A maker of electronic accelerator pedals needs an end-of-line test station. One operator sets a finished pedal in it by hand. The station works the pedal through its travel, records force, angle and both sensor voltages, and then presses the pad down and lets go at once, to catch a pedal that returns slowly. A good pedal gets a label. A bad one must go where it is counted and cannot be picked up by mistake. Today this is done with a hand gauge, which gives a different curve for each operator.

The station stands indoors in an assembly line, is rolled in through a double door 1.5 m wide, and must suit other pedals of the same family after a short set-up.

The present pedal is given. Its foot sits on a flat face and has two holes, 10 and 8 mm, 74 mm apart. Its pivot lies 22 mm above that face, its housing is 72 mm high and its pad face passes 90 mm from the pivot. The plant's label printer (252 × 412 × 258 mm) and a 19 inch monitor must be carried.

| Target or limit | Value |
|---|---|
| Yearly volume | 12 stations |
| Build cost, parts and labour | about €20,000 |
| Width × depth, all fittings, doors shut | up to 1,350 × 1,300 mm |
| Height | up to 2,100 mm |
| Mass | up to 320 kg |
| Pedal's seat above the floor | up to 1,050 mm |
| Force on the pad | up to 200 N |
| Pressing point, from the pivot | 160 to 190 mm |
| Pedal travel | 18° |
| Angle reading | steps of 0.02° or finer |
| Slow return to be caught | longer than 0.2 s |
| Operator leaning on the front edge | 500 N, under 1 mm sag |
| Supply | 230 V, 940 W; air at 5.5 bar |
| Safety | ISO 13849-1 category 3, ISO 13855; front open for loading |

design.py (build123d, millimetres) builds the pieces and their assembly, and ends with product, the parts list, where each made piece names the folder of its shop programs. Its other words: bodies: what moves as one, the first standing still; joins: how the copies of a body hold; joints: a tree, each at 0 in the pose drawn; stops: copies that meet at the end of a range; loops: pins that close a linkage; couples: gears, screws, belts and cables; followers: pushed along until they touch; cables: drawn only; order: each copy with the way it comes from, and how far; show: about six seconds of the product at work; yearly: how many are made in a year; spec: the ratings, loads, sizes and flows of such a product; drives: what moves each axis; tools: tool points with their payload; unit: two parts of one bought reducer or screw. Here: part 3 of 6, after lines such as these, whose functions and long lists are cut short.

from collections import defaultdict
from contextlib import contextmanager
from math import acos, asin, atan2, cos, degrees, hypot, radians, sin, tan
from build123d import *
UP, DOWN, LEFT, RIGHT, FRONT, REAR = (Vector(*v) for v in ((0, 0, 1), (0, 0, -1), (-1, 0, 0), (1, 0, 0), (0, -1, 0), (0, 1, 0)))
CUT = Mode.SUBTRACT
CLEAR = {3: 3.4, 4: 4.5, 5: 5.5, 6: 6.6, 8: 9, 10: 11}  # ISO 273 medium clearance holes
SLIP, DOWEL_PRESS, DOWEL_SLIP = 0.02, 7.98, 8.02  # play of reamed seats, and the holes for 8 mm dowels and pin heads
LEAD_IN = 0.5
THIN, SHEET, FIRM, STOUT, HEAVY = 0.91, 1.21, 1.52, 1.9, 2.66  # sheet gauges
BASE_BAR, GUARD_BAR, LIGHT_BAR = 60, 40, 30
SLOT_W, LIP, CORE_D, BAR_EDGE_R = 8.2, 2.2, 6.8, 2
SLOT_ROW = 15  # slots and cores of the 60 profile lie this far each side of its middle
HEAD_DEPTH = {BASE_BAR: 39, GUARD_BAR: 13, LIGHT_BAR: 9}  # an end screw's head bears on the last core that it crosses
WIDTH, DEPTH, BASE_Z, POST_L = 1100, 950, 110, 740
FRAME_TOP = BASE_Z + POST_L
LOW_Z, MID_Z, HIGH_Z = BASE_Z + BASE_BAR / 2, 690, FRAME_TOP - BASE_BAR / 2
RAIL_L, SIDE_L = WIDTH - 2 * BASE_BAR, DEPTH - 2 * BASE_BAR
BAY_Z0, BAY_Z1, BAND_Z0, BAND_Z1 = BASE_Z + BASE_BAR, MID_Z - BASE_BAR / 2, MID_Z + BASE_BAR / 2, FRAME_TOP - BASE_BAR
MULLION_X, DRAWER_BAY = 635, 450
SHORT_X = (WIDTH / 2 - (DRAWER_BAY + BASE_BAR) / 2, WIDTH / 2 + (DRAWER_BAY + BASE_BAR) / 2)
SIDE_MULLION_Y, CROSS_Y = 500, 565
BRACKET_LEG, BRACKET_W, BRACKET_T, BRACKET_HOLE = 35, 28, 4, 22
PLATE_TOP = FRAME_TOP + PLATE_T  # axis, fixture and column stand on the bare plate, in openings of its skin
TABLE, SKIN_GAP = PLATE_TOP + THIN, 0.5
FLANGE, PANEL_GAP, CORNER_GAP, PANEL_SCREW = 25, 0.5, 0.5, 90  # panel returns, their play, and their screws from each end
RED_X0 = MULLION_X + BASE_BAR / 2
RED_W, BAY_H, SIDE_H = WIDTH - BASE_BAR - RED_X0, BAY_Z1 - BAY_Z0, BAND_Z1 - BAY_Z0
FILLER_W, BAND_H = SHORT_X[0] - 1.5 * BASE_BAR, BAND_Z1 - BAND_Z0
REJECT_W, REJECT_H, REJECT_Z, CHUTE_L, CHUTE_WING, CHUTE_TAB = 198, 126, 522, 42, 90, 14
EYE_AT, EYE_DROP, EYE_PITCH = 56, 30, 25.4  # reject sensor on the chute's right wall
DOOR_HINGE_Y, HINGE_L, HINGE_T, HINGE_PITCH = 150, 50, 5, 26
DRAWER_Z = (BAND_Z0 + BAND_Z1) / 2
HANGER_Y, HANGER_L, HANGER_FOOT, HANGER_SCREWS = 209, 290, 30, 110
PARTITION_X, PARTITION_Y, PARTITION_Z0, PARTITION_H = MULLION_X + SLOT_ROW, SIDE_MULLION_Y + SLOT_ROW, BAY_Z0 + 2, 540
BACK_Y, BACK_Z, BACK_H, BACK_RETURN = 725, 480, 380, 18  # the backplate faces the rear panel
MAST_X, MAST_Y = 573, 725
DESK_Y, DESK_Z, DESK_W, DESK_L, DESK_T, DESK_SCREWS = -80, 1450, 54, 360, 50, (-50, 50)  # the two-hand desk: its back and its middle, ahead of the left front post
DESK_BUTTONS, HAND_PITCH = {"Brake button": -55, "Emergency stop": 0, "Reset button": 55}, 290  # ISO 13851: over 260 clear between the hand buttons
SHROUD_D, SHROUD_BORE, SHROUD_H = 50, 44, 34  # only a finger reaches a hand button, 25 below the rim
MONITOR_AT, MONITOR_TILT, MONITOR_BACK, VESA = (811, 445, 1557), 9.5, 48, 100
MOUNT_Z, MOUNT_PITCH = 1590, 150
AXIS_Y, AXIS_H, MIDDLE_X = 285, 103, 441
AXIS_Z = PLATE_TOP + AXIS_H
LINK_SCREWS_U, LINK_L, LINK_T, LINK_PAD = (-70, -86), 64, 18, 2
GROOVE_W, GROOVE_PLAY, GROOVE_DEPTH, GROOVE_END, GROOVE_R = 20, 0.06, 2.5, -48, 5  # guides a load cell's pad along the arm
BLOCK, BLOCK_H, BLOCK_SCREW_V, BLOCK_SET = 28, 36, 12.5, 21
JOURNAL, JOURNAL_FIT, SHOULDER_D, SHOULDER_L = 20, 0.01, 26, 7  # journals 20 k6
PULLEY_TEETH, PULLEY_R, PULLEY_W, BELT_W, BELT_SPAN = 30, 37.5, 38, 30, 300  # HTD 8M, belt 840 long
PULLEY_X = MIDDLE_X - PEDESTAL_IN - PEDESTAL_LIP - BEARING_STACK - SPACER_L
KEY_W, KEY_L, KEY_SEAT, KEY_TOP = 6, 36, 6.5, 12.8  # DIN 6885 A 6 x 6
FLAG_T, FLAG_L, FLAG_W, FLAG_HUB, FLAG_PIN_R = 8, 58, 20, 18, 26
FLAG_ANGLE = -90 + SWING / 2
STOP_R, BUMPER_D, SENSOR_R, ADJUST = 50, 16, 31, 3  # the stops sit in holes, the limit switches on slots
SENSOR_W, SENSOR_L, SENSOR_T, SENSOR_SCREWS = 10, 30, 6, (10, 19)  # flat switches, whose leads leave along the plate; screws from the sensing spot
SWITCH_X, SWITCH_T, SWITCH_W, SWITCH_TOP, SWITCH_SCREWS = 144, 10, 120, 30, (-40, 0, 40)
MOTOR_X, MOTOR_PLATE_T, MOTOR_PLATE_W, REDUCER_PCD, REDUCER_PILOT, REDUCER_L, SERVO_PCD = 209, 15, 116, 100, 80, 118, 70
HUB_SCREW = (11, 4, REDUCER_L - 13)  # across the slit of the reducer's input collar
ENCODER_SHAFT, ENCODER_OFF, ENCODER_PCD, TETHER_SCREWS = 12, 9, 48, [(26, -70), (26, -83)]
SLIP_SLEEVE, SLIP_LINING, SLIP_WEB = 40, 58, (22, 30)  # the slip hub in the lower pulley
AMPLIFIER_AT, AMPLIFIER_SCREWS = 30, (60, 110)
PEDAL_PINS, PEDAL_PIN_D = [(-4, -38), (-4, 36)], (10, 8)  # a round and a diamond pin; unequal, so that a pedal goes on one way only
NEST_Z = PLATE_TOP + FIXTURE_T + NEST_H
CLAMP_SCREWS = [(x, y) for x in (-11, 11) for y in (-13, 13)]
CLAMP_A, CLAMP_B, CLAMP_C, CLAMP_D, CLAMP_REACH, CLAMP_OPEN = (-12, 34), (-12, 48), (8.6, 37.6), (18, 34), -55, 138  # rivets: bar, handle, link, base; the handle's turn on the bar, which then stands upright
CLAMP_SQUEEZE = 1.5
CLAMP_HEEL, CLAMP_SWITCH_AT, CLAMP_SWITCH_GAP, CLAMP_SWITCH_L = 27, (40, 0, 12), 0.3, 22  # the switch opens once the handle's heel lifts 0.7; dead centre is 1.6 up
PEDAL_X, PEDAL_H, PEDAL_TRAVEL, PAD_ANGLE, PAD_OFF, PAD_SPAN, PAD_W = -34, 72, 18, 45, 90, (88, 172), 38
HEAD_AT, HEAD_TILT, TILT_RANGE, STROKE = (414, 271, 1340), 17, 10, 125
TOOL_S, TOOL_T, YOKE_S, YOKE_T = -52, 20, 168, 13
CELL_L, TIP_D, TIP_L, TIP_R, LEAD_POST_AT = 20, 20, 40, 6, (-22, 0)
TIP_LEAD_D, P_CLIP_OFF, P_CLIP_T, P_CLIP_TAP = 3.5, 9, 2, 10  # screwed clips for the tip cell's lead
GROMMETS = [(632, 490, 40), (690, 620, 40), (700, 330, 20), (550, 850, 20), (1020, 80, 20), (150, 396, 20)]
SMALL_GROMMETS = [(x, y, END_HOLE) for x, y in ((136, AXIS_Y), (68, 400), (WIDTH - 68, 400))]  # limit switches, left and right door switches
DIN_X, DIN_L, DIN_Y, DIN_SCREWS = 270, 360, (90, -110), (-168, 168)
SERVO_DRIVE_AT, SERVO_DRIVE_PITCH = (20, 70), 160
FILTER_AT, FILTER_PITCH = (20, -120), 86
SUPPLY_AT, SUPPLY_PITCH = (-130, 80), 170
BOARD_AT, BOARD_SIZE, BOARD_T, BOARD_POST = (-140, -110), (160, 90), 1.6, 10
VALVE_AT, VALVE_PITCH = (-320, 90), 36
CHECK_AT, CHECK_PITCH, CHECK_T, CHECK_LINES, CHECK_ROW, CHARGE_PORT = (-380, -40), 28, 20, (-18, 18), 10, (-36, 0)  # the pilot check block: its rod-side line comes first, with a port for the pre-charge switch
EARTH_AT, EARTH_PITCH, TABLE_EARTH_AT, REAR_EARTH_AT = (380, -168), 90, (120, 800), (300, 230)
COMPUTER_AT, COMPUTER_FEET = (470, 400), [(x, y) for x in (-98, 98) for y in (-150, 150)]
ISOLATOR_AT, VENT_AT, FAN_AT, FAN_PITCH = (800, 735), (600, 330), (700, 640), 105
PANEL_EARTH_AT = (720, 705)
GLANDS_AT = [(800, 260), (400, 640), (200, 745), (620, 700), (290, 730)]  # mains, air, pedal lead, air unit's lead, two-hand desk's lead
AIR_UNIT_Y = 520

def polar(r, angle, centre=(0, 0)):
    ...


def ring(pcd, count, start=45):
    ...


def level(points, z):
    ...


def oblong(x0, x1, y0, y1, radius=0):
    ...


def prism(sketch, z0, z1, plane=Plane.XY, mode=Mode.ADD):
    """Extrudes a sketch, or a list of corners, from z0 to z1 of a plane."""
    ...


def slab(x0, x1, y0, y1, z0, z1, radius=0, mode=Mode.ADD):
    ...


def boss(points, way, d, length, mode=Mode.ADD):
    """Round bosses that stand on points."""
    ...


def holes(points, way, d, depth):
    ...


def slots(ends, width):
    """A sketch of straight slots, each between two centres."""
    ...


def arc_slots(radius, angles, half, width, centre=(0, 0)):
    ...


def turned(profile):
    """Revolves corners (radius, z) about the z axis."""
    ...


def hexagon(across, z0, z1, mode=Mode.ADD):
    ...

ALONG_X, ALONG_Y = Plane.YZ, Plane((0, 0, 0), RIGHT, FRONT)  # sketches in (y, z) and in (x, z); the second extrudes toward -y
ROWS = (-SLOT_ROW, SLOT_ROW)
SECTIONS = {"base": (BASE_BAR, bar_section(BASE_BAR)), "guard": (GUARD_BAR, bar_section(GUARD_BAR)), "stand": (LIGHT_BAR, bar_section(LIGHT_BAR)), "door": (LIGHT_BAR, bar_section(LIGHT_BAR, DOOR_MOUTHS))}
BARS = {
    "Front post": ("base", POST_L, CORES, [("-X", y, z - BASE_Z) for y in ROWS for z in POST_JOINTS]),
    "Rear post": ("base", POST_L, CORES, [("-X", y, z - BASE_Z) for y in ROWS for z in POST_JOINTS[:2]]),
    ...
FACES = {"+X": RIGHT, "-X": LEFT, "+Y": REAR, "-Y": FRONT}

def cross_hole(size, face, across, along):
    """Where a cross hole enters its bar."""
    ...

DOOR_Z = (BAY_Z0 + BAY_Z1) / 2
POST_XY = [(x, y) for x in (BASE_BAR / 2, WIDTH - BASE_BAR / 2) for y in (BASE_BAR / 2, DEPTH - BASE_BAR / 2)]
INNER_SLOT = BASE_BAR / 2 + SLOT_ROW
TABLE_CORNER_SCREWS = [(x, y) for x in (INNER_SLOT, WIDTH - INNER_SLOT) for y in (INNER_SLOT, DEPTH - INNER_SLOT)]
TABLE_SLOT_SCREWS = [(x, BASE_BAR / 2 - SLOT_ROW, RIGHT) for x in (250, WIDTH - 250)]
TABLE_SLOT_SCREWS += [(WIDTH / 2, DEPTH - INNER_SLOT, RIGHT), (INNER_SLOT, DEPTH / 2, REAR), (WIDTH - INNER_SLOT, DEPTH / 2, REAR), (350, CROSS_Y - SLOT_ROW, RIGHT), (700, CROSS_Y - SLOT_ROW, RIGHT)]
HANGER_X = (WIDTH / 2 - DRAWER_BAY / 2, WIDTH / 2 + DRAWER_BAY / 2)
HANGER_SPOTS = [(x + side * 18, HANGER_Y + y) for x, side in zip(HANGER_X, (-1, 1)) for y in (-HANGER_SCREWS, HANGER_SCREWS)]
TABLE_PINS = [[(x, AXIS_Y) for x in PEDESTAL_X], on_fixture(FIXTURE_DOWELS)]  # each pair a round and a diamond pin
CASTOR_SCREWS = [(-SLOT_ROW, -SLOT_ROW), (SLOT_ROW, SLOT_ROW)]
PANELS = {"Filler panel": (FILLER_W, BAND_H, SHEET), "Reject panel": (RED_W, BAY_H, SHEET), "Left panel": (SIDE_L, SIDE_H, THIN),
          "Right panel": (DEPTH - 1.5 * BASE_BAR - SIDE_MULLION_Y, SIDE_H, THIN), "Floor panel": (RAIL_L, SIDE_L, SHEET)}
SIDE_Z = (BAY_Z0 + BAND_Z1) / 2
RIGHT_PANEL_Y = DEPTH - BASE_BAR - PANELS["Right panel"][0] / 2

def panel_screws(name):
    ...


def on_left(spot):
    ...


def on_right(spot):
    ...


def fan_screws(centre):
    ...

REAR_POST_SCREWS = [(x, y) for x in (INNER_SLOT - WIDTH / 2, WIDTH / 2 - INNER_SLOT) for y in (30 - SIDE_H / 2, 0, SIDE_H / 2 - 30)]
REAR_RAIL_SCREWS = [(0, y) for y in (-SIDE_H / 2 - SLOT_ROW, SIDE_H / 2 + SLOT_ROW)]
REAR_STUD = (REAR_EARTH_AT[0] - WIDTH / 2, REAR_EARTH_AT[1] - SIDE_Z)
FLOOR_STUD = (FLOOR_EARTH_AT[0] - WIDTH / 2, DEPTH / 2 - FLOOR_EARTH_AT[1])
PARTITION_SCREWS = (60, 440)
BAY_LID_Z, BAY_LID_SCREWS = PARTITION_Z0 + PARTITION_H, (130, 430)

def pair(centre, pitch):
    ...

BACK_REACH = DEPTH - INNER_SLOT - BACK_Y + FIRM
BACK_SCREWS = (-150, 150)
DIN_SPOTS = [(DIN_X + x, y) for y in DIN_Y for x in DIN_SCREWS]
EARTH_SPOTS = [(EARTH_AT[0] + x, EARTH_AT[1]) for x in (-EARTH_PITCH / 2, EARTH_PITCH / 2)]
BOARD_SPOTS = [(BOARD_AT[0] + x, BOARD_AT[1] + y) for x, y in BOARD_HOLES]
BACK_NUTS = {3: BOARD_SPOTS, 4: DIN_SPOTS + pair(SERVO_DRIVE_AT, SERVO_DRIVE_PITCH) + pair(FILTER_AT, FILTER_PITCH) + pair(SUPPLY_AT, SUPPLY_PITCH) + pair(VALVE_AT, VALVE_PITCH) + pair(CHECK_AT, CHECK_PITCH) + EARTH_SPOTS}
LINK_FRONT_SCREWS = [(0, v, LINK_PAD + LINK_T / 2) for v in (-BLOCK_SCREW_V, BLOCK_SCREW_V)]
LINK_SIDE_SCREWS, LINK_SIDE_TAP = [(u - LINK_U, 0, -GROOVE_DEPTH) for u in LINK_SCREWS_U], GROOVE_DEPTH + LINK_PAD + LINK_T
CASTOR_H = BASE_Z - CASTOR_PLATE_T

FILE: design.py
MONITOR_SCREWS = [(x, y) for x in (-VESA / 2, VESA / 2) for y in (-VESA / 2, VESA / 2)]  # VESA MIS-D 100


def make_monitor():
    """Origin in the middle of the bezel's face."""
    with BuildPart() as part:
        slab(-224, 224, -150, 150, -20, 0, 3)
        with BuildSketch(Plane.XY.offset(-20)):
            RectangleRounded(420, 272, 12)
        with BuildSketch(Plane.XY.offset(-MONITOR_BACK)):
            RectangleRounded(300, 190, 12)
        loft()
        slab(-207, 207, -130, 133, -4, 0, mode=CUT)
        holes(level(MONITOR_SCREWS, -MONITOR_BACK), UP, 4, 10)
    return part.part


def make_monitor_screen():
    with BuildPart() as part:
        slab(-205.5, 205.5, -128.5, 131.5, -4, -3)
    return part.part


MONITOR = Plane(MONITOR_AT, RIGHT, (0, -cos(radians(MONITOR_TILT)), -sin(radians(MONITOR_TILT))))
MOUNT_AT = Vector(MAST_X, MAST_Y - GUARD_BAR / 2, MOUNT_Z)


def make_monitor_arm():
    vesa = Plane(MONITOR.origin - MONITOR.z_dir * MONITOR_BACK - MOUNT_AT, RIGHT, -MONITOR.z_dir)
    root, elbow = (0, -24), (vesa.origin.X, vesa.origin.Y + 42)
    with BuildPart() as part:
        prism(oblong(-23, 23, -94, 94, 14), 0, 5, ALONG_Y)
        slab(-8, 8, -24, -5, -30, 20)
        boss(level([root, elbow], -57), UP, 26, 104)
        for z in (-56, 24):
            prism(slots([(root, elbow)], 15), z, z + 22)
        prism(oblong(-58, 58, -58, 58, 6), 0, 3, vesa)
        prism(oblong(-9, 9, -14, 14), 3, 38, vesa)
        holes([vesa.from_local_coords(p) for p in MONITOR_SCREWS], vesa.z_dir, CLEAR[4], 3)
        holes([(0, 0, z) for z in (-MOUNT_PITCH / 2, MOUNT_PITCH / 2)], FRONT, CLEAR[6], 5)
    return part.part


def make_keyboard():
    with BuildPart() as part:
        slab(-180, 180, -68, 68, 0, 16, 5)
        for row in range(5):
            slab(-170, 170, 24 * row - 58, 24 * row - 39, 16, 22, 2)
    return part.part


def make_reject_bin():
    with BuildPart() as part:
        slab(-160, 160, -170, 170, 0, 130, 12)
        slab(-157.5, 157.5, -167.5, 167.5, 2.5, 130, 10, CUT)
    return part.part


# ---------------------------------------------------------------- bought drive parts

def make_pulley():
    with BuildPart() as part:
        turned([(JOURNAL / 2 + 0.01, 0), (41, 0), (41, 2), (PULLEY_R, 2), (PULLEY_R, PULLEY_W - 2), (41, PULLEY_W - 2), (41, PULLEY_W), (JOURNAL / 2 + 0.01, PULLEY_W)])
        holes(level(ring(2 * PULLEY_R - 1.6, PULLEY_TEETH, 0), 2), UP, 5.2, PULLEY_W - 4)
        slab(0, KEY_TOP, -KEY_W / 2, KEY_W / 2, 0, PULLEY_W, mode=CUT)
        holes([(FLAG_PIN_R, 0, 0)], UP, DOWEL_PRESS, 13)
    return part.part


def make_slip_pulley():
    """Without flanges, so that it slides into the hanging belt; its web lies between the slip hub's linings."""
    (z0, z1), recess, bore = SLIP_WEB, SLIP_LINING / 2 + 0.5, SLIP_SLEEVE / 2 + 0.03
    with BuildPart() as part:
        turned([(recess, 0), (PULLEY_R, 0), (PULLEY_R, PULLEY_W - 1), (PULLEY_R - 1, PULLEY_W), (recess, PULLEY_W), (recess, z1), (bore, z1), (bore, z0), (recess, z0)])
        holes(level(ring(2 * PULLEY_R - 1.6, PULLEY_TEETH, 0), 0), UP, 5.2, PULLEY_W)
    return part.part


def make_slip_hub():
    """Hub, linings, disc springs and setting nut in one."""
    (z0, z1), bore, sleeve, lining = SLIP_WEB, JOURNAL / 2 + 0.01, SLIP_SLEEVE / 2, SLIP_LINING / 2
    with BuildPart() as part:
        turned([(bore, 0), (sleeve, 0), (sleeve, 12), (lining, 12), (lining, z0), (sleeve, z0), (sleeve, z1), (lining, z1), (lining, PULLEY_W), (bore + LEAD_IN, PULLEY_W), (bore, PULLEY_W - LEAD_IN)])
        hexagon(50, 4, 12)
        holes([(0, 0, 0)], UP, 2 * bore, PULLEY_W)
        slab(0, KEY_TOP, -KEY_W / 2, KEY_W / 2, 0, PULLEY_W, mode=CUT)
    return part.part


def make_belt():
    with BuildPart() as part:
        prism(slots([((0, 0), (0, -BELT_SPAN))], 2 * PULLEY_R + 4.8), -BELT_W / 2, BELT_W / 2)
        prism(slots([((0, 0), (0, -BELT_SPAN))], 2 * PULLEY_R), -BELT_W / 2, BELT_W / 2, mode=CUT)
    return part.part


REDUCER_SHOULDER = MOTOR_X + MOTOR_PLATE_T - PULLEY_X


def make_reducer_housing():
    """z = 0 is the flange; the motor lies toward +z."""
    with BuildPart() as part:
        slab(-45, 45, -45, 45, 0, 16, 8)
        boss([(0, 0, 0)], DOWN, REDUCER_PILOT, 4)
        boss([(0, 0, 16)], UP, 88, REDUCER_L - 46)
        slab(-32, 32, -32, 32, REDUCER_L - 30, REDUCER_L, 4)
        holes([(0, 0, -4)], UP, 30.2, 64)
        holes([(0, 0, 60)], UP, 36, REDUCER_L - 60)
        holes([HUB_SCREW], REAR, 8, 32)
        holes([(0, 0, REDUCER_L)], DOWN, 50, 4)
        holes(level(ring(REDUCER_PCD, 4), 0), UP, 6, 16)
        holes(level(ring(SERVO_PCD, 4), REDUCER_L), DOWN, 5, 14)
    return part.part


def make_reducer_output():
    end = -REDUCER_SHOULDER - PULLEY_W + 1
    with BuildPart() as part:
        turned([(0, end), (JOURNAL / 2, end), (JOURNAL / 2, -REDUCER_SHOULDER), (15, -REDUCER_SHOULDER), (15, 59.9), (0, 59.9)])
        slab(0, KEY_SEAT + KEY_W, -KEY_W / 2, KEY_W / 2, end + 2, -REDUCER_SHOULDER - 2)
        holes([(0, 0, end)], UP, 8, 22)
    return part.part


def make_reducer_input():
    with BuildPart() as part:
        turned([(0, 60.1), (16, 60.1), (16, REDUCER_L - 6), (7, REDUCER_L - 6), (7, REDUCER_L - 31), (0, REDUCER_L - 31)])
        slab(0, 17, -0.6, 0.6, REDUCER_L - 31, REDUCER_L, mode=CUT)
        holes([HUB_SCREW], REAR, 7.5, 16)
        holes([HUB_SCREW], FRONT, CLEAR[4], HUB_SCREW[1])
        holes([HUB_SCREW], FRONT, 4, 20)
    return part.part


def make_servo_stator():
    """60 flange, pilot 50, shaft 14; z = 0 is the flange."""
    with BuildPart() as part:
        slab(-30, 30, -30, 30, 0, 8, 4)
        boss([(0, 0, 0)], DOWN, 49.98, 3)
        prism([p for k in range(4) for p in (polar(hypot(30, 13), 90 * k - 23.4), polar(hypot(30, 13), 90 * k + 23.4))], 8, 128)
        boss([(0, 0, 128)], UP, 56, 22)
        slab(-10, 10, -44, -30, 88, 112)
        slab(-8, 8, -42, -26, 131, 147)
        holes([(0, 0, -3)], UP, 14.2, 15)
        holes([(0, 0, 12)], UP, 33, 70)
        holes(level(ring(SERVO_PCD, 4), 0), UP, CLEAR[5], 8)
    return part.part


def make_servo_rotor():
    with BuildPart() as part:
        turned([(0, -30), (7, -30), (7, 12.1), (16, 12.1), (16, 81.9), (0, 81.9)])
    return part.part


def make_encoder_case():
    with BuildPart() as part:
        turned([(10.1, 0), (29, 0), (29, 32, 2), (10.1, 32), (10.1, 20), (14.1, 20), (14.1, 12), (10.1, 12)])
        boss([(*polar(28, -60), 20)], (*polar(1, -60), 0), 12, 12)
        holes(level(ring(ENCODER_PCD, 3, 90), 0), UP, 3, 8)
    return part.part


def make_encoder_hub():
    with BuildPart() as part:
        turned([(ENCODER_SHAFT / 2 - 0.01, 1), (10, 1), (10, 12.1), (14, 12.1), (14, 19.9), (10, 19.9), (10, 32.5), (13, 32.5), (13, 38), (ENCODER_SHAFT / 2 - 0.01, 38)])
    return part.part


def make_stop_bumper():
    with BuildPart() as part:
        turned([(0, -SWITCH_T - 10), (4, -SWITCH_T - 10), (4, 0), (BUMPER_D / 2, 0), (BUMPER_D / 2, 14, 1), (0, 14)])
    return part.part


SENSOR_TAPS = [(0, v, 0) for v in SENSOR_SCREWS]


def make_limit_switch():
    """Senses along z over the origin; its lead leaves along y."""
    with BuildPart() as part:
        slab(-SENSOR_W / 2, SENSOR_W / 2, -SENSOR_W / 2, SENSOR_L - SENSOR_W / 2, 0, SENSOR_T, 1)
        holes(SENSOR_TAPS, UP, 3, SENSOR_T)
    return part.part

def make_load_cell():
    """Along x from the end block; z = 0 is the swing plate's face, and the pad runs in its groove."""
    with BuildPart() as part:
        slab(0, LINK_L, -BLOCK_H / 2, BLOCK_H / 2, LINK_PAD, LINK_PAD + LINK_T)
        holes([(x, 0, 0) for x in (20, 25)], UP, 12, LINK_PAD + LINK_T)
        slab(LINK_L / 2, LINK_L, -GROOVE_W / 2, GROOVE_W / 2, -GROOVE_DEPTH, LINK_PAD, 1)
        holes(LINK_SIDE_SCREWS, UP, 6, LINK_SIDE_TAP)
        holes(LINK_FRONT_SCREWS, RIGHT, 5, 16)
    return part.part


def make_amplifier():
    with BuildPart() as part:
        slab(-21, 21, 40, 150, 0, 38, 3)
        holes([(0, v, 0) for v in AMPLIFIER_SCREWS], UP, 4, 9)
    return part.part


# ---------------------------------------------------------------- pedal and toggle clamp

PEDAL_PIVOT = AXIS_Z - NEST_Z
SOCKET_AT = (-41, -40, 24)


def make_pedal_housing():
    """Origin on the nest, under the swing axis and the station's middle."""
    with BuildPart() as part:
        slab(-26, 19, -56, 48, 0, 7, 4)
        prism([(-50, 7), (44, 7), (30, 52, 10), (-18, PEDAL_H, 6), (-47, PEDAL_H, 4)], -23, 15, ALONG_X)
        prism([(-52, SOCKET_AT[2]), (-28, SOCKET_AT[2]), (-28, 62, 5), (-46, 62, 8), (-52, 40)], -52, -23, ALONG_X)
        boss([(-23, 0, PEDAL_PIVOT)], LEFT, 12, 22)
        boss([(-45, 0, PEDAL_PIVOT)], LEFT, 20, 2)
        boss([(-23, *polar(13, -45, (0, PEDAL_PIVOT)))], LEFT, 5, 8)  # travel stop
        for at, d in zip(PEDAL_PINS, PEDAL_PIN_D):
            holes([(*at, 0)], UP, d + 0.1, 10)
        holes([SOCKET_AT], UP, 14, 12)
    return part.part


def on_pad(along, off):
    return polar(hypot(along, off), PAD_ANGLE + degrees(atan2(off, along)))


def make_pedal_lever():
    """In the swing axis' frame, about the lever's middle."""
    t0, t1 = PAD_SPAN
    with BuildPart() as part:
        boss([(0, 0, -10.8)], UP, 38, 21.6)
        prism([(-14, 8), (-20, 60, 40), on_pad(t0 + 2, PAD_OFF - 6), on_pad(t1 - 14, PAD_OFF - 6), on_pad(t0 + 18, PAD_OFF - 24), (4, 60, 40), (15, 8)], -10.8, 10.8)
        prism([(*on_pad(t0, PAD_OFF), 3), (*on_pad(t1, PAD_OFF), 3), (*on_pad(t1, PAD_OFF - 8), 3), (*on_pad(t0, PAD_OFF - 8), 3)], -PAD_W / 2, PAD_W / 2)
        holes([(0, 0, -11)], UP, 12.1, 22)
        prism(arc_slots(13, [-45 + PEDAL_TRAVEL / 2], PEDAL_TRAVEL / 2, 5.04), 2, 11, mode=CUT)
    return part.part


def make_test_plug():
    with BuildPart() as part:
        boss([(0, 0, 0)], UP, 14.04, 11)
        slab(-13, 10, -13, 13, -26, 0, 4)
        boss([(0, 0, -26)], DOWN, 14, 10)
    return part.part


def rivets(points):
    boss([(x, 5.2, z) for x, z in points], FRONT, 4, 10.4)
    for side in (-1, 1):
        boss([(x, side * 5.2, z) for x, z in points], (0, side, 0), 6.5, 1.5)


def make_clamp_base():
    (ax, az), (dx, dz), (sx, _, sz) = CLAMP_A, CLAMP_D, CLAMP_SWITCH_AT
    with BuildPart() as part:
        slab(-17, 17, -17.5, 17.5, 0, 2, 3)
        prism([(-16, 2), (17, 2), (dx + 4, 24), (dx + 4, dz + 4, 3.9), (dx - 4, dz + 4, 3.9), (dx - 4, 26), (ax + 5, 26), (ax + 5, az + 5, 4), (ax - 5, az + 5, 4)], -5.2, 5.2, ALONG_Y)
        slab(-20, 25, -3.1, 3.1, 14, 45, mode=CUT)
        slab(CLAMP_C[0] - 1, CLAMP_C[0] + 1, -3.1, 3.1, 14, CLAMP_C[1] - 4)  # the link rests here, 0.7 past centre
        rivets([CLAMP_A, CLAMP_D])
        holes(level(CLAMP_SCREWS, 0), UP, CLEAR[4], 2)
        slab(17, sx + 5, -5.2, 5.2, sz, sz + 5, 1)  # the switch's bracket
        holes([CLAMP_SWITCH_AT], UP, 5, 5)
    return part.part


def make_clamp_bar():
    with BuildPart() as part:
        prism(slots([(CLAMP_A, CLAMP_B)], 9), -3, 3, ALONG_Y)
        prism([(CLAMP_REACH, 41), (CLAMP_A[0] - 12, 41), (CLAMP_A[0], 36), (CLAMP_B[0], 52), (CLAMP_REACH, 52)], -3, 3, ALONG_Y)
        slab(CLAMP_REACH - 8, CLAMP_REACH + 18, -5.5, 5.5, 41, 52, 4)
        holes([(x, 3, z) for x, z in (CLAMP_A, CLAMP_B)], FRONT, 4.1, 6)
        boss([(CLAMP_REACH, 0, 36 - CLAMP_SQUEEZE)], UP, 6, 36)
        for z in (36, 52):
            prism([polar(5.8, 60 * k, (CLAMP_REACH, 0)) for k in range(6)], z, z + 5)
    return part.part


def make_clamp_tip():
    with BuildPart() as part:
        turned([(0, 0), (6.5, 0), (7.5, 9), (6, 14), (0, 14)])
    return part.part


def make_clamp_switch():
    """z = 0 is its sensing face."""
    with BuildPart() as part:
        boss([(0, 0, 0)], UP, 5, CLAMP_SWITCH_L)
    return part.part


def make_clamp_link():
    with BuildPart() as part:
        prism(slots([(CLAMP_C, CLAMP_D)], 8), -3, 3, ALONG_Y)
        holes([(x, 3, z) for x, z in (CLAMP_C, CLAMP_D)], FRONT, 4.1, 6)
    return part.part


def make_clamp_handle():
    with BuildPart() as part:
        prism([(-16, 44, 3), (-16, 53, 4), (14, 53, 30), (45, 36), (45, CLAMP_HEEL), (35, CLAMP_HEEL), (23, 43, 6), (13, 41), (12, 34, 2.5), (5, 34, 2.5), (4, 42), (-8, 44)], -5.2, 5.2, ALONG_Y)
        slab(-20, 28, -3.1, 3.1, 20, 60, mode=CUT)
        rivets([CLAMP_B, CLAMP_C])
    return part.part


def make_clamp_grip():
    with BuildPart() as part:
        prism([(45, 38), (60, 32, 20), (93, 31, 4), (93, 20, 4), (58, 21, 20), (45, 25)], -7, 7, ALONG_Y)
    return part.part


# ---------------------------------------------------------------- press slide parts

CYLINDER_L, PORTS_S, GAUGE_L, REEDS_S = 70 + STROKE, (9, 61 + STROKE), 221, (36, 36 + STROKE)
ROD_END = TOOL_S - 14


def make_cylinder_barrel():
    """ISO 6432, bore 25; z = 0 is the shoulder of its nose."""
    with BuildPart() as part:
        turned([(5.05, -22), (11, -22), (11, 0), (15, 0), (15, 18), (13.5, 18), (13.5, CYLINDER_L - 18), (15, CYLINDER_L - 18), (15, CYLINDER_L, 2), (0, CYLINDER_L),
                (0, CYLINDER_L - 22), (12.5, CYLINDER_L - 22), (12.5, 24), (5.05, 24)])
        holes([(15, 0, s) for s in PORTS_S], LEFT, 9.7, 7)
    return part.part


def make_cylinder_piston():
    top = CYLINDER_L - 22
    with BuildPart() as part:
        turned([(0, ROD_END), (5, ROD_END), (5, 24 + STROKE), (12.45, 24 + STROKE), (12.45, top), (0, top)])
    return part.part


def make_throttle():
    """G1/8 elbow; z = 0 on the port, the tube leaves along +x."""
    with BuildPart() as part:
        turned([(0, -5.5), (4.85, -5.5), (4.85, 0), (7, 0), (7, 15), (4.5, 15), (4.5, 18), (0, 18)])
        boss([(0, 0, 9)], RIGHT, 11, 21)
    return part.part


def make_reed_switch():
    with BuildPart() as part:
        turned(oblong(13.5, 14.1, -4, 4))
        slab(-15, -3.8, -15, 15, -4, 4, mode=CUT)
        slab(14, 21, -4, 4, -12, 12, 1)
    return part.part


def make_gauge_body():
    with BuildPart() as part:
        turned([(2.55, -14), (6, -14), (6, 0), (11.5, 0), (11.5, GAUGE_L - 16), (15, GAUGE_L - 16), (15, GAUGE_L, 2), (0, GAUGE_L), (0, 190), (2.55, 190)])
        boss([(12, 0, GAUGE_L - 8)], RIGHT, 12, 20)
    return part.part


def make_gauge_rod():
    with BuildPart() as part:
        turned([(0, TOOL_S - 8), (2, TOOL_S - 8), (2, TOOL_S), (4, TOOL_S), (4, TOOL_S + 5), (2.5, TOOL_S + 5), (2.5, 170), (0, 170)])
    return part.part


def make_tip_cell():
    with BuildPart() as part:
        turned([(0, -CELL_L - 12), (3, -CELL_L - 12), (3, -CELL_L), (10, -CELL_L), (10, 0), (3, 0), (3, 9), (0, 9)])
    return part.part


# ---------------------------------------------------------------- bought electrics

def make_din_rail():
    """EN 60715, 35 x 7.5."""
    half = [(13.5, 0), (13.5, 6.5), (17.5, 6.5), (17.5, 7.5), (12.5, 7.5), (12.5, 1)]
    with BuildPart() as part:
        prism(half + [(-y, z) for y, z in half[::-1]], -DIN_L / 2, DIN_L / 2, ALONG_X)
        holes([(x, 0, 0) for x in DIN_SCREWS], UP, CLEAR[4], 1)
    return part.part


# Place along its rail, rail, width, height and depth
DIN_UNITS = {"Residual-current breaker": (130, 0, 36, 86, 74), "Contactor": (75, 0, 45, 78, 88), "Safety relay": (20, 0, 45, 100, 114), "Control supply": (-40, 0, 40, 124, 114),
             "Signal conditioner": (-100, 0, 22.5, 100, 114), "Terminal strip": (0, 1, 300, 56, 48)}


def din_unit(name):
    _, _, w, h, d = DIN_UNITS[name]
    half = [(17.5, 7.5), (17.5, 6.5), (17, 6.4), (18, 3), (h / 2, 3), (h / 2, 0.7 * d), (0.28 * h, 0.7 * d), (0.28 * h, d)]
    with BuildPart() as part:
        prism(half + [(-y, z) for y, z in half[::-1]], -w / 2, w / 2, ALONG_X)
        count = int(w // 10)
        holes([(10 * (k - (count - 1) / 2), side * 0.39 * h, 0.7 * d) for k in range(count) for side in (-1, 1)], DOWN, 4.4, 5)
    return part.part


def footed(w, h, d, pitch):
    """A case with a screw lug above and below."""
    slab(-w / 2, w / 2, -h / 2, h / 2, 0, d, 2)
    slab(-min(w / 2, 20), min(w / 2, 20), -pitch / 2 - 6, pitch / 2 + 6, 0, 3, 2)
    holes(level(pair((0, 0), pitch), 0), UP, CLEAR[4], 3)


def make_servo_drive():
    with BuildPart() as part:
        footed(50, 146, 140, SERVO_DRIVE_PITCH)
        for y, h in ((45, 36), (5, 24), (-40, 44)):
            slab(-16, 0, y - h / 2, y + h / 2, 140, 154)
        slab(6, 20, -30, 30, 140, 152)
    return part.part


def make_mains_filter():
    with BuildPart() as part:
        footed(52, 70, 40, FILTER_PITCH)
    return part.part


def make_pedal_supply():
    with BuildPart() as part:
        footed(98, 156, 42, SUPPLY_PITCH)
    return part.part


VALVE_PORTS = [(-20, 32), (20, 32), (20, -32)]  # A, B and the inlet


def make_valve():
    """The valve on its sub-base, with elbows and silencers."""
    with BuildPart() as part:
        slab(-36, 36, -24, 24, 0, 20, 2)
        slab(-30, 30, -12, 12, 20, 46, 2)
        slab(30, 80, -11, 11, 20, 50, 2)
        slab(-80, -30, -11, 11, 20, 50, 2)
        for x, y in VALVE_PORTS:
            boss([(x, y, 10)], (0, -y, 0), 11, 9)
        boss(level(VALVE_PORTS, 3), UP, 13, 27)
        boss([(x, -24, 10) for x in (-26, -12)], FRONT, 11, 20)
        holes(level(pair((0, 0), VALVE_PITCH), 0), UP, CLEAR[4], 20)
    return part.part


def make_check_block():
    """Air leaves either line only while the other is fed; a push on a bleed button empties it."""
    with BuildPart() as part:
        slab(-46, 30, -20, 20, 0, CHECK_T, 2)
        boss([(x, y, CHECK_T) for x in CHECK_LINES for y in (-CHECK_ROW, CHECK_ROW)], UP, 11, 14)
        boss([(x, -20, CHECK_T / 2) for x in CHECK_LINES], FRONT, 8, 5)
        holes([(*CHARGE_PORT, CHECK_T)], DOWN, 9.7, 9)  # G1/8
        holes(level(pair((0, 0), CHECK_PITCH), 0), UP, CLEAR[4], CHECK_T)
    return part.part


def make_charge_switch():
    with BuildPart() as part:
        turned([(0, -7), (4.85, -7), (4.85, 0), (6, 0), (6, 16), (8.5, 16), (8.5, 44, 2), (0, 44)])
        hexagon(14, 0, 16)
    return part.part


def make_air_unit():
    """On the left top rail; z points outward."""
    with BuildPart() as part:
        slab(-32, 32, -34, 10, 0, 4, 3)
        slab(-26, 26, -62, -14, 4, 48, 4)
        boss([(0, -14, 28)], REAR, 30, 36)
        boss([(0, -62, 26)], FRONT, 36, 78)
        boss([(0, -38, 48)], UP, 40, 14)
        boss([(-26, -38, 26)], LEFT, 20, 30)
        slab(-50, -26, -28, -8, 6, 34, 2)  # the dump valve's solenoid and the pressure switch
        boss([(26, -38, 26)], RIGHT, 14, 14)
        holes([(x, 0, 0) for x in (-23, 23)], UP, CLEAR[6], 4)
    return part.part


def make_computer():
    with BuildPart() as part:
        slab(-87, 87, -198, 198, 0, 254, 3)
        slab(-108, 108, -170, 170, 0, 2, 4)
        for z in range(30, 130, 14):
            slab(-60, 60, -198, -196, z, z + 6, mode=CUT)
        slab(-74, 74, -200, -198, 190, 232)
        holes(level(COMPUTER_FEET, 0), UP, CLEAR[4], 2)
    return part.part


def make_fan():
    with BuildPart() as part:
        slab(-60, 60, -60, 60, 0, 25, 5)
        holes([(0, 0, 0)], UP, 114, 25)
        boss([(0, 0, 1)], UP, 42, 24)
        for k in range(7):
            prism([polar(20, 360 * k / 7), polar(55, 360 * k / 7 + 8), polar(55, 360 * k / 7 + 34), polar(20, 360 * k / 7 + 36)], 8, 11)
        prism(slots([(polar(58, a), polar(58, a + 180)) for a in (45, 135)], 5), 22, 25)
        holes(level(fan_screws((0, 0)), 0), UP, 4, 12)
    return part.part


def make_air_filter():
    with BuildPart() as part:
        slab(-60, 60, -60, 60, 0, 12, 5)
        for y in range(-42, 43, 14):
            slab(-44, 44, y - 5, y + 5, 0, 12, mode=CUT)
        holes(level(fan_screws((0, 0)), 0), UP, 4, 12)
    return part.part


HAND_SPOTS = level(pair((0, 0), HAND_PITCH), DESK_T)
DESK_SPOTS = HAND_SPOTS + [(0, y, DESK_T) for y in DESK_BUTTONS.values()]
DESK_TAPS, DESK_GLAND = [(DESK_W / 2, y, DESK_T / 2) for y in DESK_SCREWS], (DESK_W / 2 - 10, -90, 0)


def make_two_hand_desk():
    """Upright, with a shroud round each hand button; z points to the operator."""
    with BuildPart() as part:
        slab(-DESK_W / 2, DESK_W / 2, -DESK_L / 2, DESK_L / 2, 0, DESK_T, 8)
        boss(HAND_SPOTS, UP, SHROUD_D, SHROUD_H)
        holes(HAND_SPOTS, UP, SHROUD_BORE, SHROUD_H)
        fillet(part.edges().group_by(Axis.Z)[-1], 1)
        holes(DESK_SPOTS, DOWN, 22, 16)
        holes(DESK_TAPS, LEFT, 6, 13)
        boss([DESK_GLAND], DOWN, 15, 16)
    return part.part


def make_stop_button():
    with BuildPart() as part:
        turned([(0, -16), (11, -16), (11, 0), (15, 0), (15, 10), (9, 10), (9, 16), (20, 16), (20, 26, 6), (0, 28)])
    return part.part


def make_push_button():
    with BuildPart() as part:
        turned([(0, -16), (11, -16), (11, 0), (14.5, 0), (14.5, 10, 1.5), (11.5, 10), (11.5, 9), (0, 9)])
    return part.part


def make_isolator_knob():
    with BuildPart() as part:
        turned([(0, -16), (11, -16), (11, 0), (28, 0), (28, 5), (18, 8), (0, 8)])
        slab(-5, 5, -22, 22, 6, 26, 3)
    return part.part


def make_contact_block(side, depth):
    with BuildPart() as part:
        slab(-side / 2, side / 2, -side / 2, side / 2, 0, depth, 3)
        holes([(0, 0, 0)], UP, 22, 18)
    return part.part


def make_gland():
    with BuildPart() as part:
        turned([(5, -8), (8, -8), (8, 0), (10, 0), (10, 18, 4), (5, 18)])
        hexagon(21, 0, 4)
        holes([(0, 0, -8)], UP, 10, 26)
    return part.part


def make_reject_sensor():
    with BuildPart() as part:
        slab(-16, 16, -6, 15, 0, 11, 1)
        holes([(x, 0, 0) for x in (-EYE_PITCH / 2, EYE_PITCH / 2)], UP, 3, 11)
    return part.part


EARTH_WAYS = range(-36, 37, 12)


def make_earth_bar():
    with BuildPart() as part:
        slab(-EARTH_PITCH / 2 - 6, EARTH_PITCH / 2 + 6, -5, 5, 0, 8)
        holes([(x, 0, 0) for x in (-EARTH_PITCH / 2, EARTH_PITCH / 2)], UP, CLEAR[4], 8)
        holes([(x, 0, 8) for x in EARTH_WAYS], DOWN, 3.5, 5)
    return part.part


def make_board_post():
    with BuildPart() as part:
        hexagon(5.5, 0, BOARD_POST)
        boss([(0, 0, 0)], DOWN, 3, 5)
        holes([(0, 0, BOARD_POST)], DOWN, 3, 7)
    return part.part


# ---------------------------------------------------------------- where each copy goes, and in what order

places, bodies, joins, joints, stops = defaultdict(list), defaultdict(list, frame=[]), [], [], []
steps, frames, body_now, way_out = [[]], [Plane.XY], ["frame"], [()]


def point(p):
    return frames[-1].from_local_coords(Vector(p))


def toward(v):
    return point(v) - frames[-1].origin


def xyz(v):
    return [round(c, 4) for c in v]


def facing(origin, z, x=None):
    """A place by its origin, its z axis and its x axis."""
    z = Vector(z)
    return Plane(origin, x or (RIGHT if abs(z.X) < 0.9 else REAR), z)


def place(name, at):
    at = at if isinstance(at, Plane) else Plane(at, RIGHT, UP)
    places[name].append(frames[-1].location * at.location)
    bodies[body_now[-1]].append(copy := f"{name}-{len(places[name])}")
    return copy


def step(names, way=UP, travel=60, **how):
    moves = {"path": [xyz(v) for v in (toward(way) * travel, *way_out[-1])]} if way_out[-1] else {"from": xyz(toward(way)), "travel": travel}
    steps[-1].append({"put": list(names), **({} if "in_place" in how else moves), **how})


def put(name, at, way=UP, travel=60, **how):
    step([copy := place(name, at)], way, travel, **how)
    return copy


def fit(name, points, out, travel=20):
    """Copies that go in along their own z axis, which points out."""
    step(names := [place(name, facing(p, out)) for p in points], out, travel)
    return names


def screws(kind, d, length, points, out, under=0, sunk=0, locked=False):
    """points: where the heads bear, less the thickness under."""
    return fit(f"{kind} screw M{d}x{length}" + ", thread lock" * locked, [Vector(p) + Vector(out) * under for p in points], out, length + sunk + 2)


def washed(kind, d, length, points, out, **how):
    washers = fit(f"Washer M{d}", points, out, 5)
    return washers, screws(kind, d, length, points, out, {3: 0.5, 10: 2}.get(d, 1.6), **how)


def slot_nuts(points, out, along, kind="Hammer nut"):
    """A spring nut stays where it is put, for a slot that is covered before its screw goes in."""
    return [put(kind, facing(p, out, Vector(out).cross(along)), out, 15, turn={"at": xyz(point(p)), "axis": xyz(toward(out)), "angle": 90}) for p in points]


def pin_pair(points, z, host, d=8):
    """A round pin and a diamond pin, pressed in to their shoulders."""
    first, second = (Vector(*p, z) for p in points)
    joins.append([put(f"Round pin {d}", first, UP, 10), host, "press"])
    joins.append([put("Diamond pin 8", facing(second, UP, (first - second).normalized()), UP, 10), host, "press"])


@contextmanager
def within(plane):
    frames.append(Plane(point(plane.origin), toward(plane.x_dir), toward(plane.z_dir)))
    yield
    frames.pop()


@contextmanager
def moving(body):
    body_now.append(body)
    yield
    body_now.pop()


@contextmanager
def leaving(*moves):
    """Further straight moves, in the station's frame, that lead from the work to the outside."""
    way_out.append(moves)
    yield
    way_out.pop()


@contextmanager
def aside(name, way=UP, travel=100, **how):
    steps.append([])
    with leaving():
        yield
    inner = steps.pop()
    steps[-1].append({"group": name, "steps": inner})
    step(["@" + name], way, travel, **how)


def joint(name, kind, on, moves, at, axis, span=None, **more):
    joints.append({"name": name, "type": kind, "on": on, "moves": moves, "at": xyz(point(at)), "axis": xyz(toward(axis)), **({"range": list(span)} if span else {}), **more})


def clinch(d, points, out, sheet):
    joins.extend([nut, sheet, "press"] for nut in fit(f"Clinch nut M{d}", points, out, 5))  # the sheet flows into the nut's undercut


def p_clip(at, out):
    """Its lead lies above the screw."""
    put("P-clip", facing(at, out, UP), out, 15)
    screws("Button", 4, 8, [at], out, P_CLIP_T)


def earth_stud(spot, t):
    """A screw through a panel's face on z = 0, with a lug and a nut on bare metal at z = t."""
    screws("Button", 4, 8, level([spot], 0), DOWN)
    fit("Earth lug", level([spot], t), UP)
    fit("Nut M4", level([spot], t + 1), UP)


def bracket(corner, a, b, free):
    """A corner bracket whose legs run from corner along a and b; free is the way to the outside."""
    corner = Vector(corner)
    slot_nuts([corner + a * BRACKET_HOLE], b, a)
    slot_nuts([corner + b * BRACKET_HOLE], a, b)
    put("Corner bracket", Plane(corner, a, a.cross(b)), (a + b).normalized(), 30)
    for along, out in ((a, b), (b, a)):
        with leaving(out * 18, free * 120):
            screws("Cap", 6, 12, [corner + along * BRACKET_HOLE], out, BRACKET_T)


def end_screws(copy, face, length, only=lambda across, along: True):
    """M8 screws through a bar's cross holes on one face."""
    name, number = copy.rsplit("-", 1)
    size, at = SECTIONS[BARS[name][0]][0], Plane(places[name][int(number) - 1])
    frames.append(at)
    screws("Cap", 8, length, [cross_hole(size, *c) for c in BARS[name][3] if c[0] == face and only(*c[1:])], FACES[face], -HEAD_DEPTH[size], HEAD_DEPTH[size])
    frames.pop()


def hang_panel(name, at, reach=(), fittings=None, way=DOWN):
    """reach: the way to its screws; fittings puts on what the panel carries."""
    w, _, t = PANELS[name]
    spots = {side: [(side * w / 2, y, SLOT_ROW) for y in panel_screws(name)] for side in (-1, 1)}
    with within(at):
        for side in spots:
            slot_nuts(spots[side], LEFT * side, REAR, "Spring nut")
        if fittings:
            with aside(name.lower(), way, 120):
                fittings(put(name, (0, 0, 0)))
        else:
            put(name, (0, 0, 0), way, 80)
        with leaving(*reach):
            for side in spots:
                screws("Button", 6, 8, spots[side], LEFT * side, PANEL_GAP + t)


def fit_floor(floor):
    x, y = COMPUTER_AT[0] - WIDTH / 2, DEPTH / 2 - COMPUTER_AT[1]
    joins.append([put("Floor stiffener", (0, y, SHEET), UP, 30), floor, "weld"])  # spot welds
    clinch(4, [(x + dx, y + dy, SHEET) for dx, dy in COMPUTER_FEET], UP, floor)
    with within(facing((*FLOOR_STUD, SHEET), DOWN)):
        earth_stud((0, 0), SHEET)


def side_rail(x, z, way):
    """The heads of its four screws slide into the posts' slots from their ends; a key through the posts draws them tight."""
    with within(facing((x, BASE_BAR, z), REAR, RIGHT * -way.Z)), aside(f"side rail {len(places['Side rail']) + 1}", REAR, 70):
        put("Side rail", (0, 0, 0))
        for end, out in ((0, DOWN), (SIDE_L, UP)):
            screws("Button", 8, 20, level(BARS["Side rail"][2], end), out, LIP)


def build_frame():
    half = BASE_BAR / 2
    rails = [put("Front bottom rail", facing((BASE_BAR, half, LOW_Z), RIGHT))]
    put("Mullion", (MULLION_X, half, BAY_Z0))
    end_screws(rails[0], "-Y", 40)
    rails.append(put("Front middle rail", facing((BASE_BAR, half, MID_Z), RIGHT)))
    end_screws(rails[1], "+Y", 40)
    shorts = [put("Short post", (x, half, BAND_Z0)) for x in SHORT_X]
    with leaving(FRONT * 100):
        end_screws(rails[1], "-Y", 40)
    rails.append(put("Front top rail", facing((BASE_BAR, half, HIGH_Z), RIGHT)))
    end_screws(rails[2], "+Y", 40)
    posts = []
    for x, out in ((half, LEFT), (WIDTH - half, RIGHT)):
        posts.append(put("Front post", facing((x, half, BASE_Z), UP, -out), out))
        end_screws(posts[-1], "-X", 40)
    for x, _ in POST_XY[::2]:
        side_rail(x, LOW_Z, DOWN)
    with aside("rear ladder", UP, 70):
        left = put("Rear post", (half, DEPTH - half, BASE_Z))
        put("Rear rail", facing((BASE_BAR, DEPTH - half, LOW_Z), RIGHT), RIGHT)
        put("Rear rail", facing((BASE_BAR, DEPTH - half, HIGH_Z), RIGHT, FRONT), RIGHT)
        end_screws(left, "-X", 40)
        end_screws(put("Rear post", facing((WIDTH - half, DEPTH - half, BASE_Z), UP, LEFT), RIGHT), "-X", 40)
    for x, _ in POST_XY[::2]:
        side_rail(x, HIGH_Z, UP)
    put("Side mullion", (WIDTH - half, SIDE_MULLION_Y, BAY_Z0), RIGHT, 80)
    for z, along in ((BAY_Z0, UP), (BAND_Z1, DOWN)):
        bracket((WIDTH - INNER_SLOT, SIDE_MULLION_Y - half, z), FRONT, along, RIGHT)
    hang_panel("Floor panel", facing((WIDTH / 2, DEPTH / 2, BAY_Z0), DOWN), fittings=fit_floor, way=UP)
    front = [(PARTITION_X, BASE_BAR, PARTITION_Z0 + z) for z in PARTITION_SCREWS]
    side = [(WIDTH - BASE_BAR, PARTITION_Y, PARTITION_Z0 + z) for z in PARTITION_SCREWS]
    slot_nuts(front, REAR, UP, "Spring nut")
    slot_nuts(side, LEFT, UP, "Spring nut")
    put("Partition", (PARTITION_X, BASE_BAR, PARTITION_Z0), UP, POST_L)
    with leaving(UP * POST_L):
        screws("Button", 6, 8, front, REAR, THIN)
        screws("Button", 6, 8, side, LEFT, THIN)
        joins.append([put("Sheet grommet", facing((PARTITION_X - 16, BASE_BAR + 60, BAY_LID_Z - 60), LEFT), LEFT, 10), "Partition-1", "snap"])
    slot_nuts(side := [(WIDTH - BASE_BAR, y, HIGH_Z - SLOT_ROW) for y in BAY_LID_SCREWS], LEFT, REAR)
    put("Bay lid", (0, 0, BAY_LID_Z), UP, 160)
    screws("Button", 6, 8, side, LEFT, THIN)
    put("Cross rail", facing((BASE_BAR, CROSS_Y, HIGH_Z), RIGHT), UP, 80)
    for x, inward in ((BASE_BAR, RIGHT), (WIDTH - BASE_BAR, LEFT)):
        bracket((x, CROSS_Y + half, HIGH_Z - SLOT_ROW), inward, REAR, UP)
    for x, y in POST_XY:
        with within(Plane((x, y, CASTOR_H), RIGHT, UP)):
            put("Castor plate", (0, 0, 0), DOWN, 20)
            screws("Countersunk", 8, 25, level(CASTOR_SCREWS, 0), DOWN)
            with within(facing((0, 0, 0), UP, (*polar(1, -10 if x > WIDTH / 2 else 80), 0))):
                step([place("Castor", (0, 0, 0)), place("Castor wheel", facing((36, 0, 30 - CASTOR_H), REAR)), place("Castor foot", (-22, 0, -CASTOR_H))], DOWN, 20)
    # Black cover strips in the front slots
    upright = [("Post strip", x, BASE_Z, posts[x > half]) for x in (half - SLOT_ROW, WIDTH - half - SLOT_ROW, WIDTH - half + SLOT_ROW)]
    upright += [(name, INNER_SLOT, z, posts[0]) for name, z in (("Lower hinge strip", BASE_Z), ("Middle hinge strip", DOOR_Z - DOOR_HINGE_Y + HINGE_L / 2), ("Upper hinge strip", DOOR_Z + DOOR_HINGE_Y + HINGE_L / 2))]
    upright += [("Short strip", x + row, BAND_Z0, short) for x, short in zip(SHORT_X, shorts) for row in ROWS]
    for name, x, z, host in upright:
        joins.append([put(name, (x, 0, z), FRONT, 10), host, "snap"])
    for z, host in ((LOW_Z, rails[0]), (MID_Z, rails[1])):
        for row in ROWS:
            joins.append([put("Rail strip", facing((BASE_BAR, 0, z + row), RIGHT, DOWN), FRONT, 10), host, "snap"])


BACK, REAR_SIDE = facing((WIDTH / 2, BACK_Y, BACK_Z), REAR, LEFT), facing((WIDTH / 2, DEPTH + THIN, SIDE_Z), FRONT)
LEFT_SIDE, RIGHT_SIDE = facing((0, DEPTH / 2, SIDE_Z), RIGHT), facing((WIDTH, RIGHT_PANEL_Y, SIDE_Z), LEFT, FRONT)
CHUTE = facing((RED_X0 + RED_W / 2, SHEET, REJECT_Z), REAR)
AIR_UNIT = facing((0, AIR_UNIT_Y, HIGH_Z - SLOT_ROW), LEFT, FRONT)
UNDER_TABLE = (DOWN * 70, REAR * DEPTH)
PLUG_AT, COUPLING_AT, COUPLING_WAY = Vector(20, 560, 0), Vector(2, 78, 882), Vector(*polar(1, 162)).rotate(Axis.X, 90)


def build_computer():
    put("Computer", (*COMPUTER_AT, BAY_Z0), UP, 100)
    screws("Button", 4, 6, [(COMPUTER_AT[0] + x, COMPUTER_AT[1] + y, BAY_Z0 + 2) for x, y in COMPUTER_FEET], UP)


def build_electrics():
    spots = {side: [(side * RAIL_L / 2, y, BACK_REACH - FIRM) for y in BACK_SCREWS] for side in (-1, 1)}
    with within(BACK):
        with leaving(REAR * 100):
            for side in spots:
                slot_nuts(spots[side], LEFT * side, REAR, "Spring nut")
        with aside("backplate", UP, 240):
            tray = put("Backplate", (0, 0, -FIRM))
            for size, nuts in BACK_NUTS.items():
                clinch(size, level(nuts, -FIRM), DOWN, tray)
            rails = [put("DIN rail", (DIN_X, y, 0)) for y in DIN_Y]
            screws("Button", 4, 6, level(DIN_SPOTS, 1), UP)
            for name, (x, rail, *_) in DIN_UNITS.items():
                joins.append([put(name, (DIN_X + x, DIN_Y[rail], 0), UP, 20), rails[rail], "snap"])
            for name, at, pitch in (("Servo drive", SERVO_DRIVE_AT, SERVO_DRIVE_PITCH), ("Mains filter", FILTER_AT, FILTER_PITCH), ("Pedal supply", SUPPLY_AT, SUPPLY_PITCH)):
                put(name, (*at, 0))
                screws("Button", 4, 8, level(pair(at, pitch), 3), UP)
            put("Valve", (*VALVE_AT, 0))
            screws("Cap", 4, 25, level(pair(VALVE_AT, VALVE_PITCH), 20), UP)
            put("Pilot check block", (*CHECK_AT, 0))
            screws("Cap", 4, 25, level(pair(CHECK_AT, CHECK_PITCH), CHECK_T), UP)
            fit("Pre-charge switch", [Vector(*CHECK_AT, CHECK_T) + CHARGE_PORT], UP)
            put("Earth bar", (*EARTH_AT, 0))
            screws("Button", 4, 12, level(EARTH_SPOTS, 8), UP)
            fit("Board post", level(BOARD_SPOTS, 0), UP)
            put("Interface board", (*BOARD_AT, BOARD_POST))
            screws("Button", 3, 6, level(BOARD_SPOTS, BOARD_POST + BOARD_T), UP)
        with leaving(REAR * 100):
            for side in spots:
                screws("Button", 6, 8, spots[side], LEFT * side, PANEL_GAP + FIRM)
    with within(REAR_SIDE):
        slot_nuts(level(REAR_POST_SCREWS, THIN), DOWN, REAR, "Spring nut")
        slot_nuts(level(REAR_RAIL_SCREWS, THIN), DOWN, RIGHT)
        with aside("rear panel", DOWN, 30):
            put("Rear panel", (0, 0, 0))
            earth_stud(REAR_STUD, THIN)
        washed("Button", 6, 10, level(REAR_POST_SCREWS + REAR_RAIL_SCREWS, 0), DOWN)


def fit_chute(red):
    with within(Plane((0, DOOR_Z - REJECT_Z, SHEET), RIGHT, UP)):
        joins.append([put("Reject chute", (0, 0, 0)), red, "weld"])  # spot welds
        put("Reject sensor", facing((REJECT_W / 2 + SHEET, EYE_DROP, EYE_AT), RIGHT, FRONT), RIGHT, 20)
        with leaving(REAR * 100):
            screws("Button", 3, 10, [(REJECT_W / 2, EYE_DROP + y, EYE_AT) for y in (-EYE_PITCH / 2, EYE_PITCH / 2)], LEFT)


def fit_switches(_):
    fit("Isolator knob", [(*on_left(ISOLATOR_AT), 0)], DOWN)
    fit("Isolator", [(*on_left(ISOLATOR_AT), THIN)], UP)
    fit("Cable gland", level(map(on_left, GLANDS_AT), 0), DOWN)
    fit("Gland nut", level(map(on_left, GLANDS_AT), THIN), UP)
    earth_stud(on_left(PANEL_EARTH_AT), THIN)
    put("Air filter", (*on_left(VENT_AT), THIN), UP, 40)
    screws("Button", 4, 10, level(fan_screws(on_left(VENT_AT)), 0), DOWN)


def fit_fan(_):
    put("Fan", (*on_right(FAN_AT), THIN), UP, 40)
    screws("Button", 4, 10, level(fan_screws(on_right(FAN_AT)), 0), DOWN)


def build_front_panels():
    for x in (BASE_BAR + FILLER_W / 2, WIDTH - BASE_BAR - FILLER_W / 2):
        hang_panel("Filler panel", facing((x, 0, DRAWER_Z), REAR))
    hang_panel("Reject panel", facing((RED_X0 + RED_W / 2, 0, DOOR_Z), REAR), (REAR * 130, RIGHT * 500), fit_chute)
    with leaving(RIGHT * 450):
        joins.append([put("Reject bin", (RED_X0 + RED_W / 2, 235, BAY_Z0), UP, 50), "Floor panel-1", "rests"])


def build_side_panels():
    hang_panel("Right panel", RIGHT_SIDE, (LEFT * 100, REAR * 500), fit_fan)
    hang_panel("Left panel", LEFT_SIDE, (RIGHT * 65, DOWN * 60, REAR * DEPTH), fit_switches)
    with within(AIR_UNIT):
        slot_nuts(spots := [(x, 0, 0) for x in (-23, 23)], UP, RIGHT)
        put("Air unit", (0, 0, 0))
        screws("Cap", 6, 12, spots, UP, 4)
    put("Mains plug", facing(PLUG_AT, UP, FRONT), LEFT, 100)
    put("Lead coupling", facing(COUPLING_AT, COUPLING_WAY, COUPLING_WAY.cross(UP)), FRONT, 100)

def build_table():
    for x, y, along in TABLE_SLOT_SCREWS:
        slot_nuts([(x, y, FRAME_TOP)], UP, along)
    with aside("table", UP, 150):
        plate = put("Table plate", (0, 0, FRAME_TOP))
        for x, inward in zip(HANGER_X, (RIGHT, LEFT)):
            put("Drawer hanger", facing((x, HANGER_Y, FRAME_TOP), UP, inward), DOWN, 20)
        screws("Button", 6, 10, level(HANGER_SPOTS, FRAME_TOP - STOUT), DOWN)
    screws("Countersunk", 8, 25, level(TABLE_CORNER_SCREWS, PLATE_TOP), UP)
    screws("Countersunk", 6, 16, level(TABLE_SLOT_SCREWS, PLATE_TOP), UP)
    joins.append([put("Table skin", (0, 0, PLATE_TOP)), plate, "glue"])
    for spots in TABLE_PINS:
        pin_pair(spots, PLATE_TOP, plate)
    for x, y, d in GROMMETS:
        joins.append([put(f"Grommet {d}", (x, y, TABLE), UP, 15), plate, "snap"])
    for x, y, _ in SMALL_GROMMETS:
        joins.append([put("Small grommet", (x, y, TABLE), UP, 15), plate, "snap"])
    with leaving(*UNDER_TABLE):
        fit("Earth lug", level([TABLE_EARTH_AT], FRAME_TOP), DOWN)
        screws("Button", 4, 8, level([TABLE_EARTH_AT], FRAME_TOP), DOWN, 1)


SWING_FRAME = Plane((0, AXIS_Y, AXIS_Z), REAR, RIGHT)
KEY_WAY = Vector(*polar(1, FLAG_ANGLE))
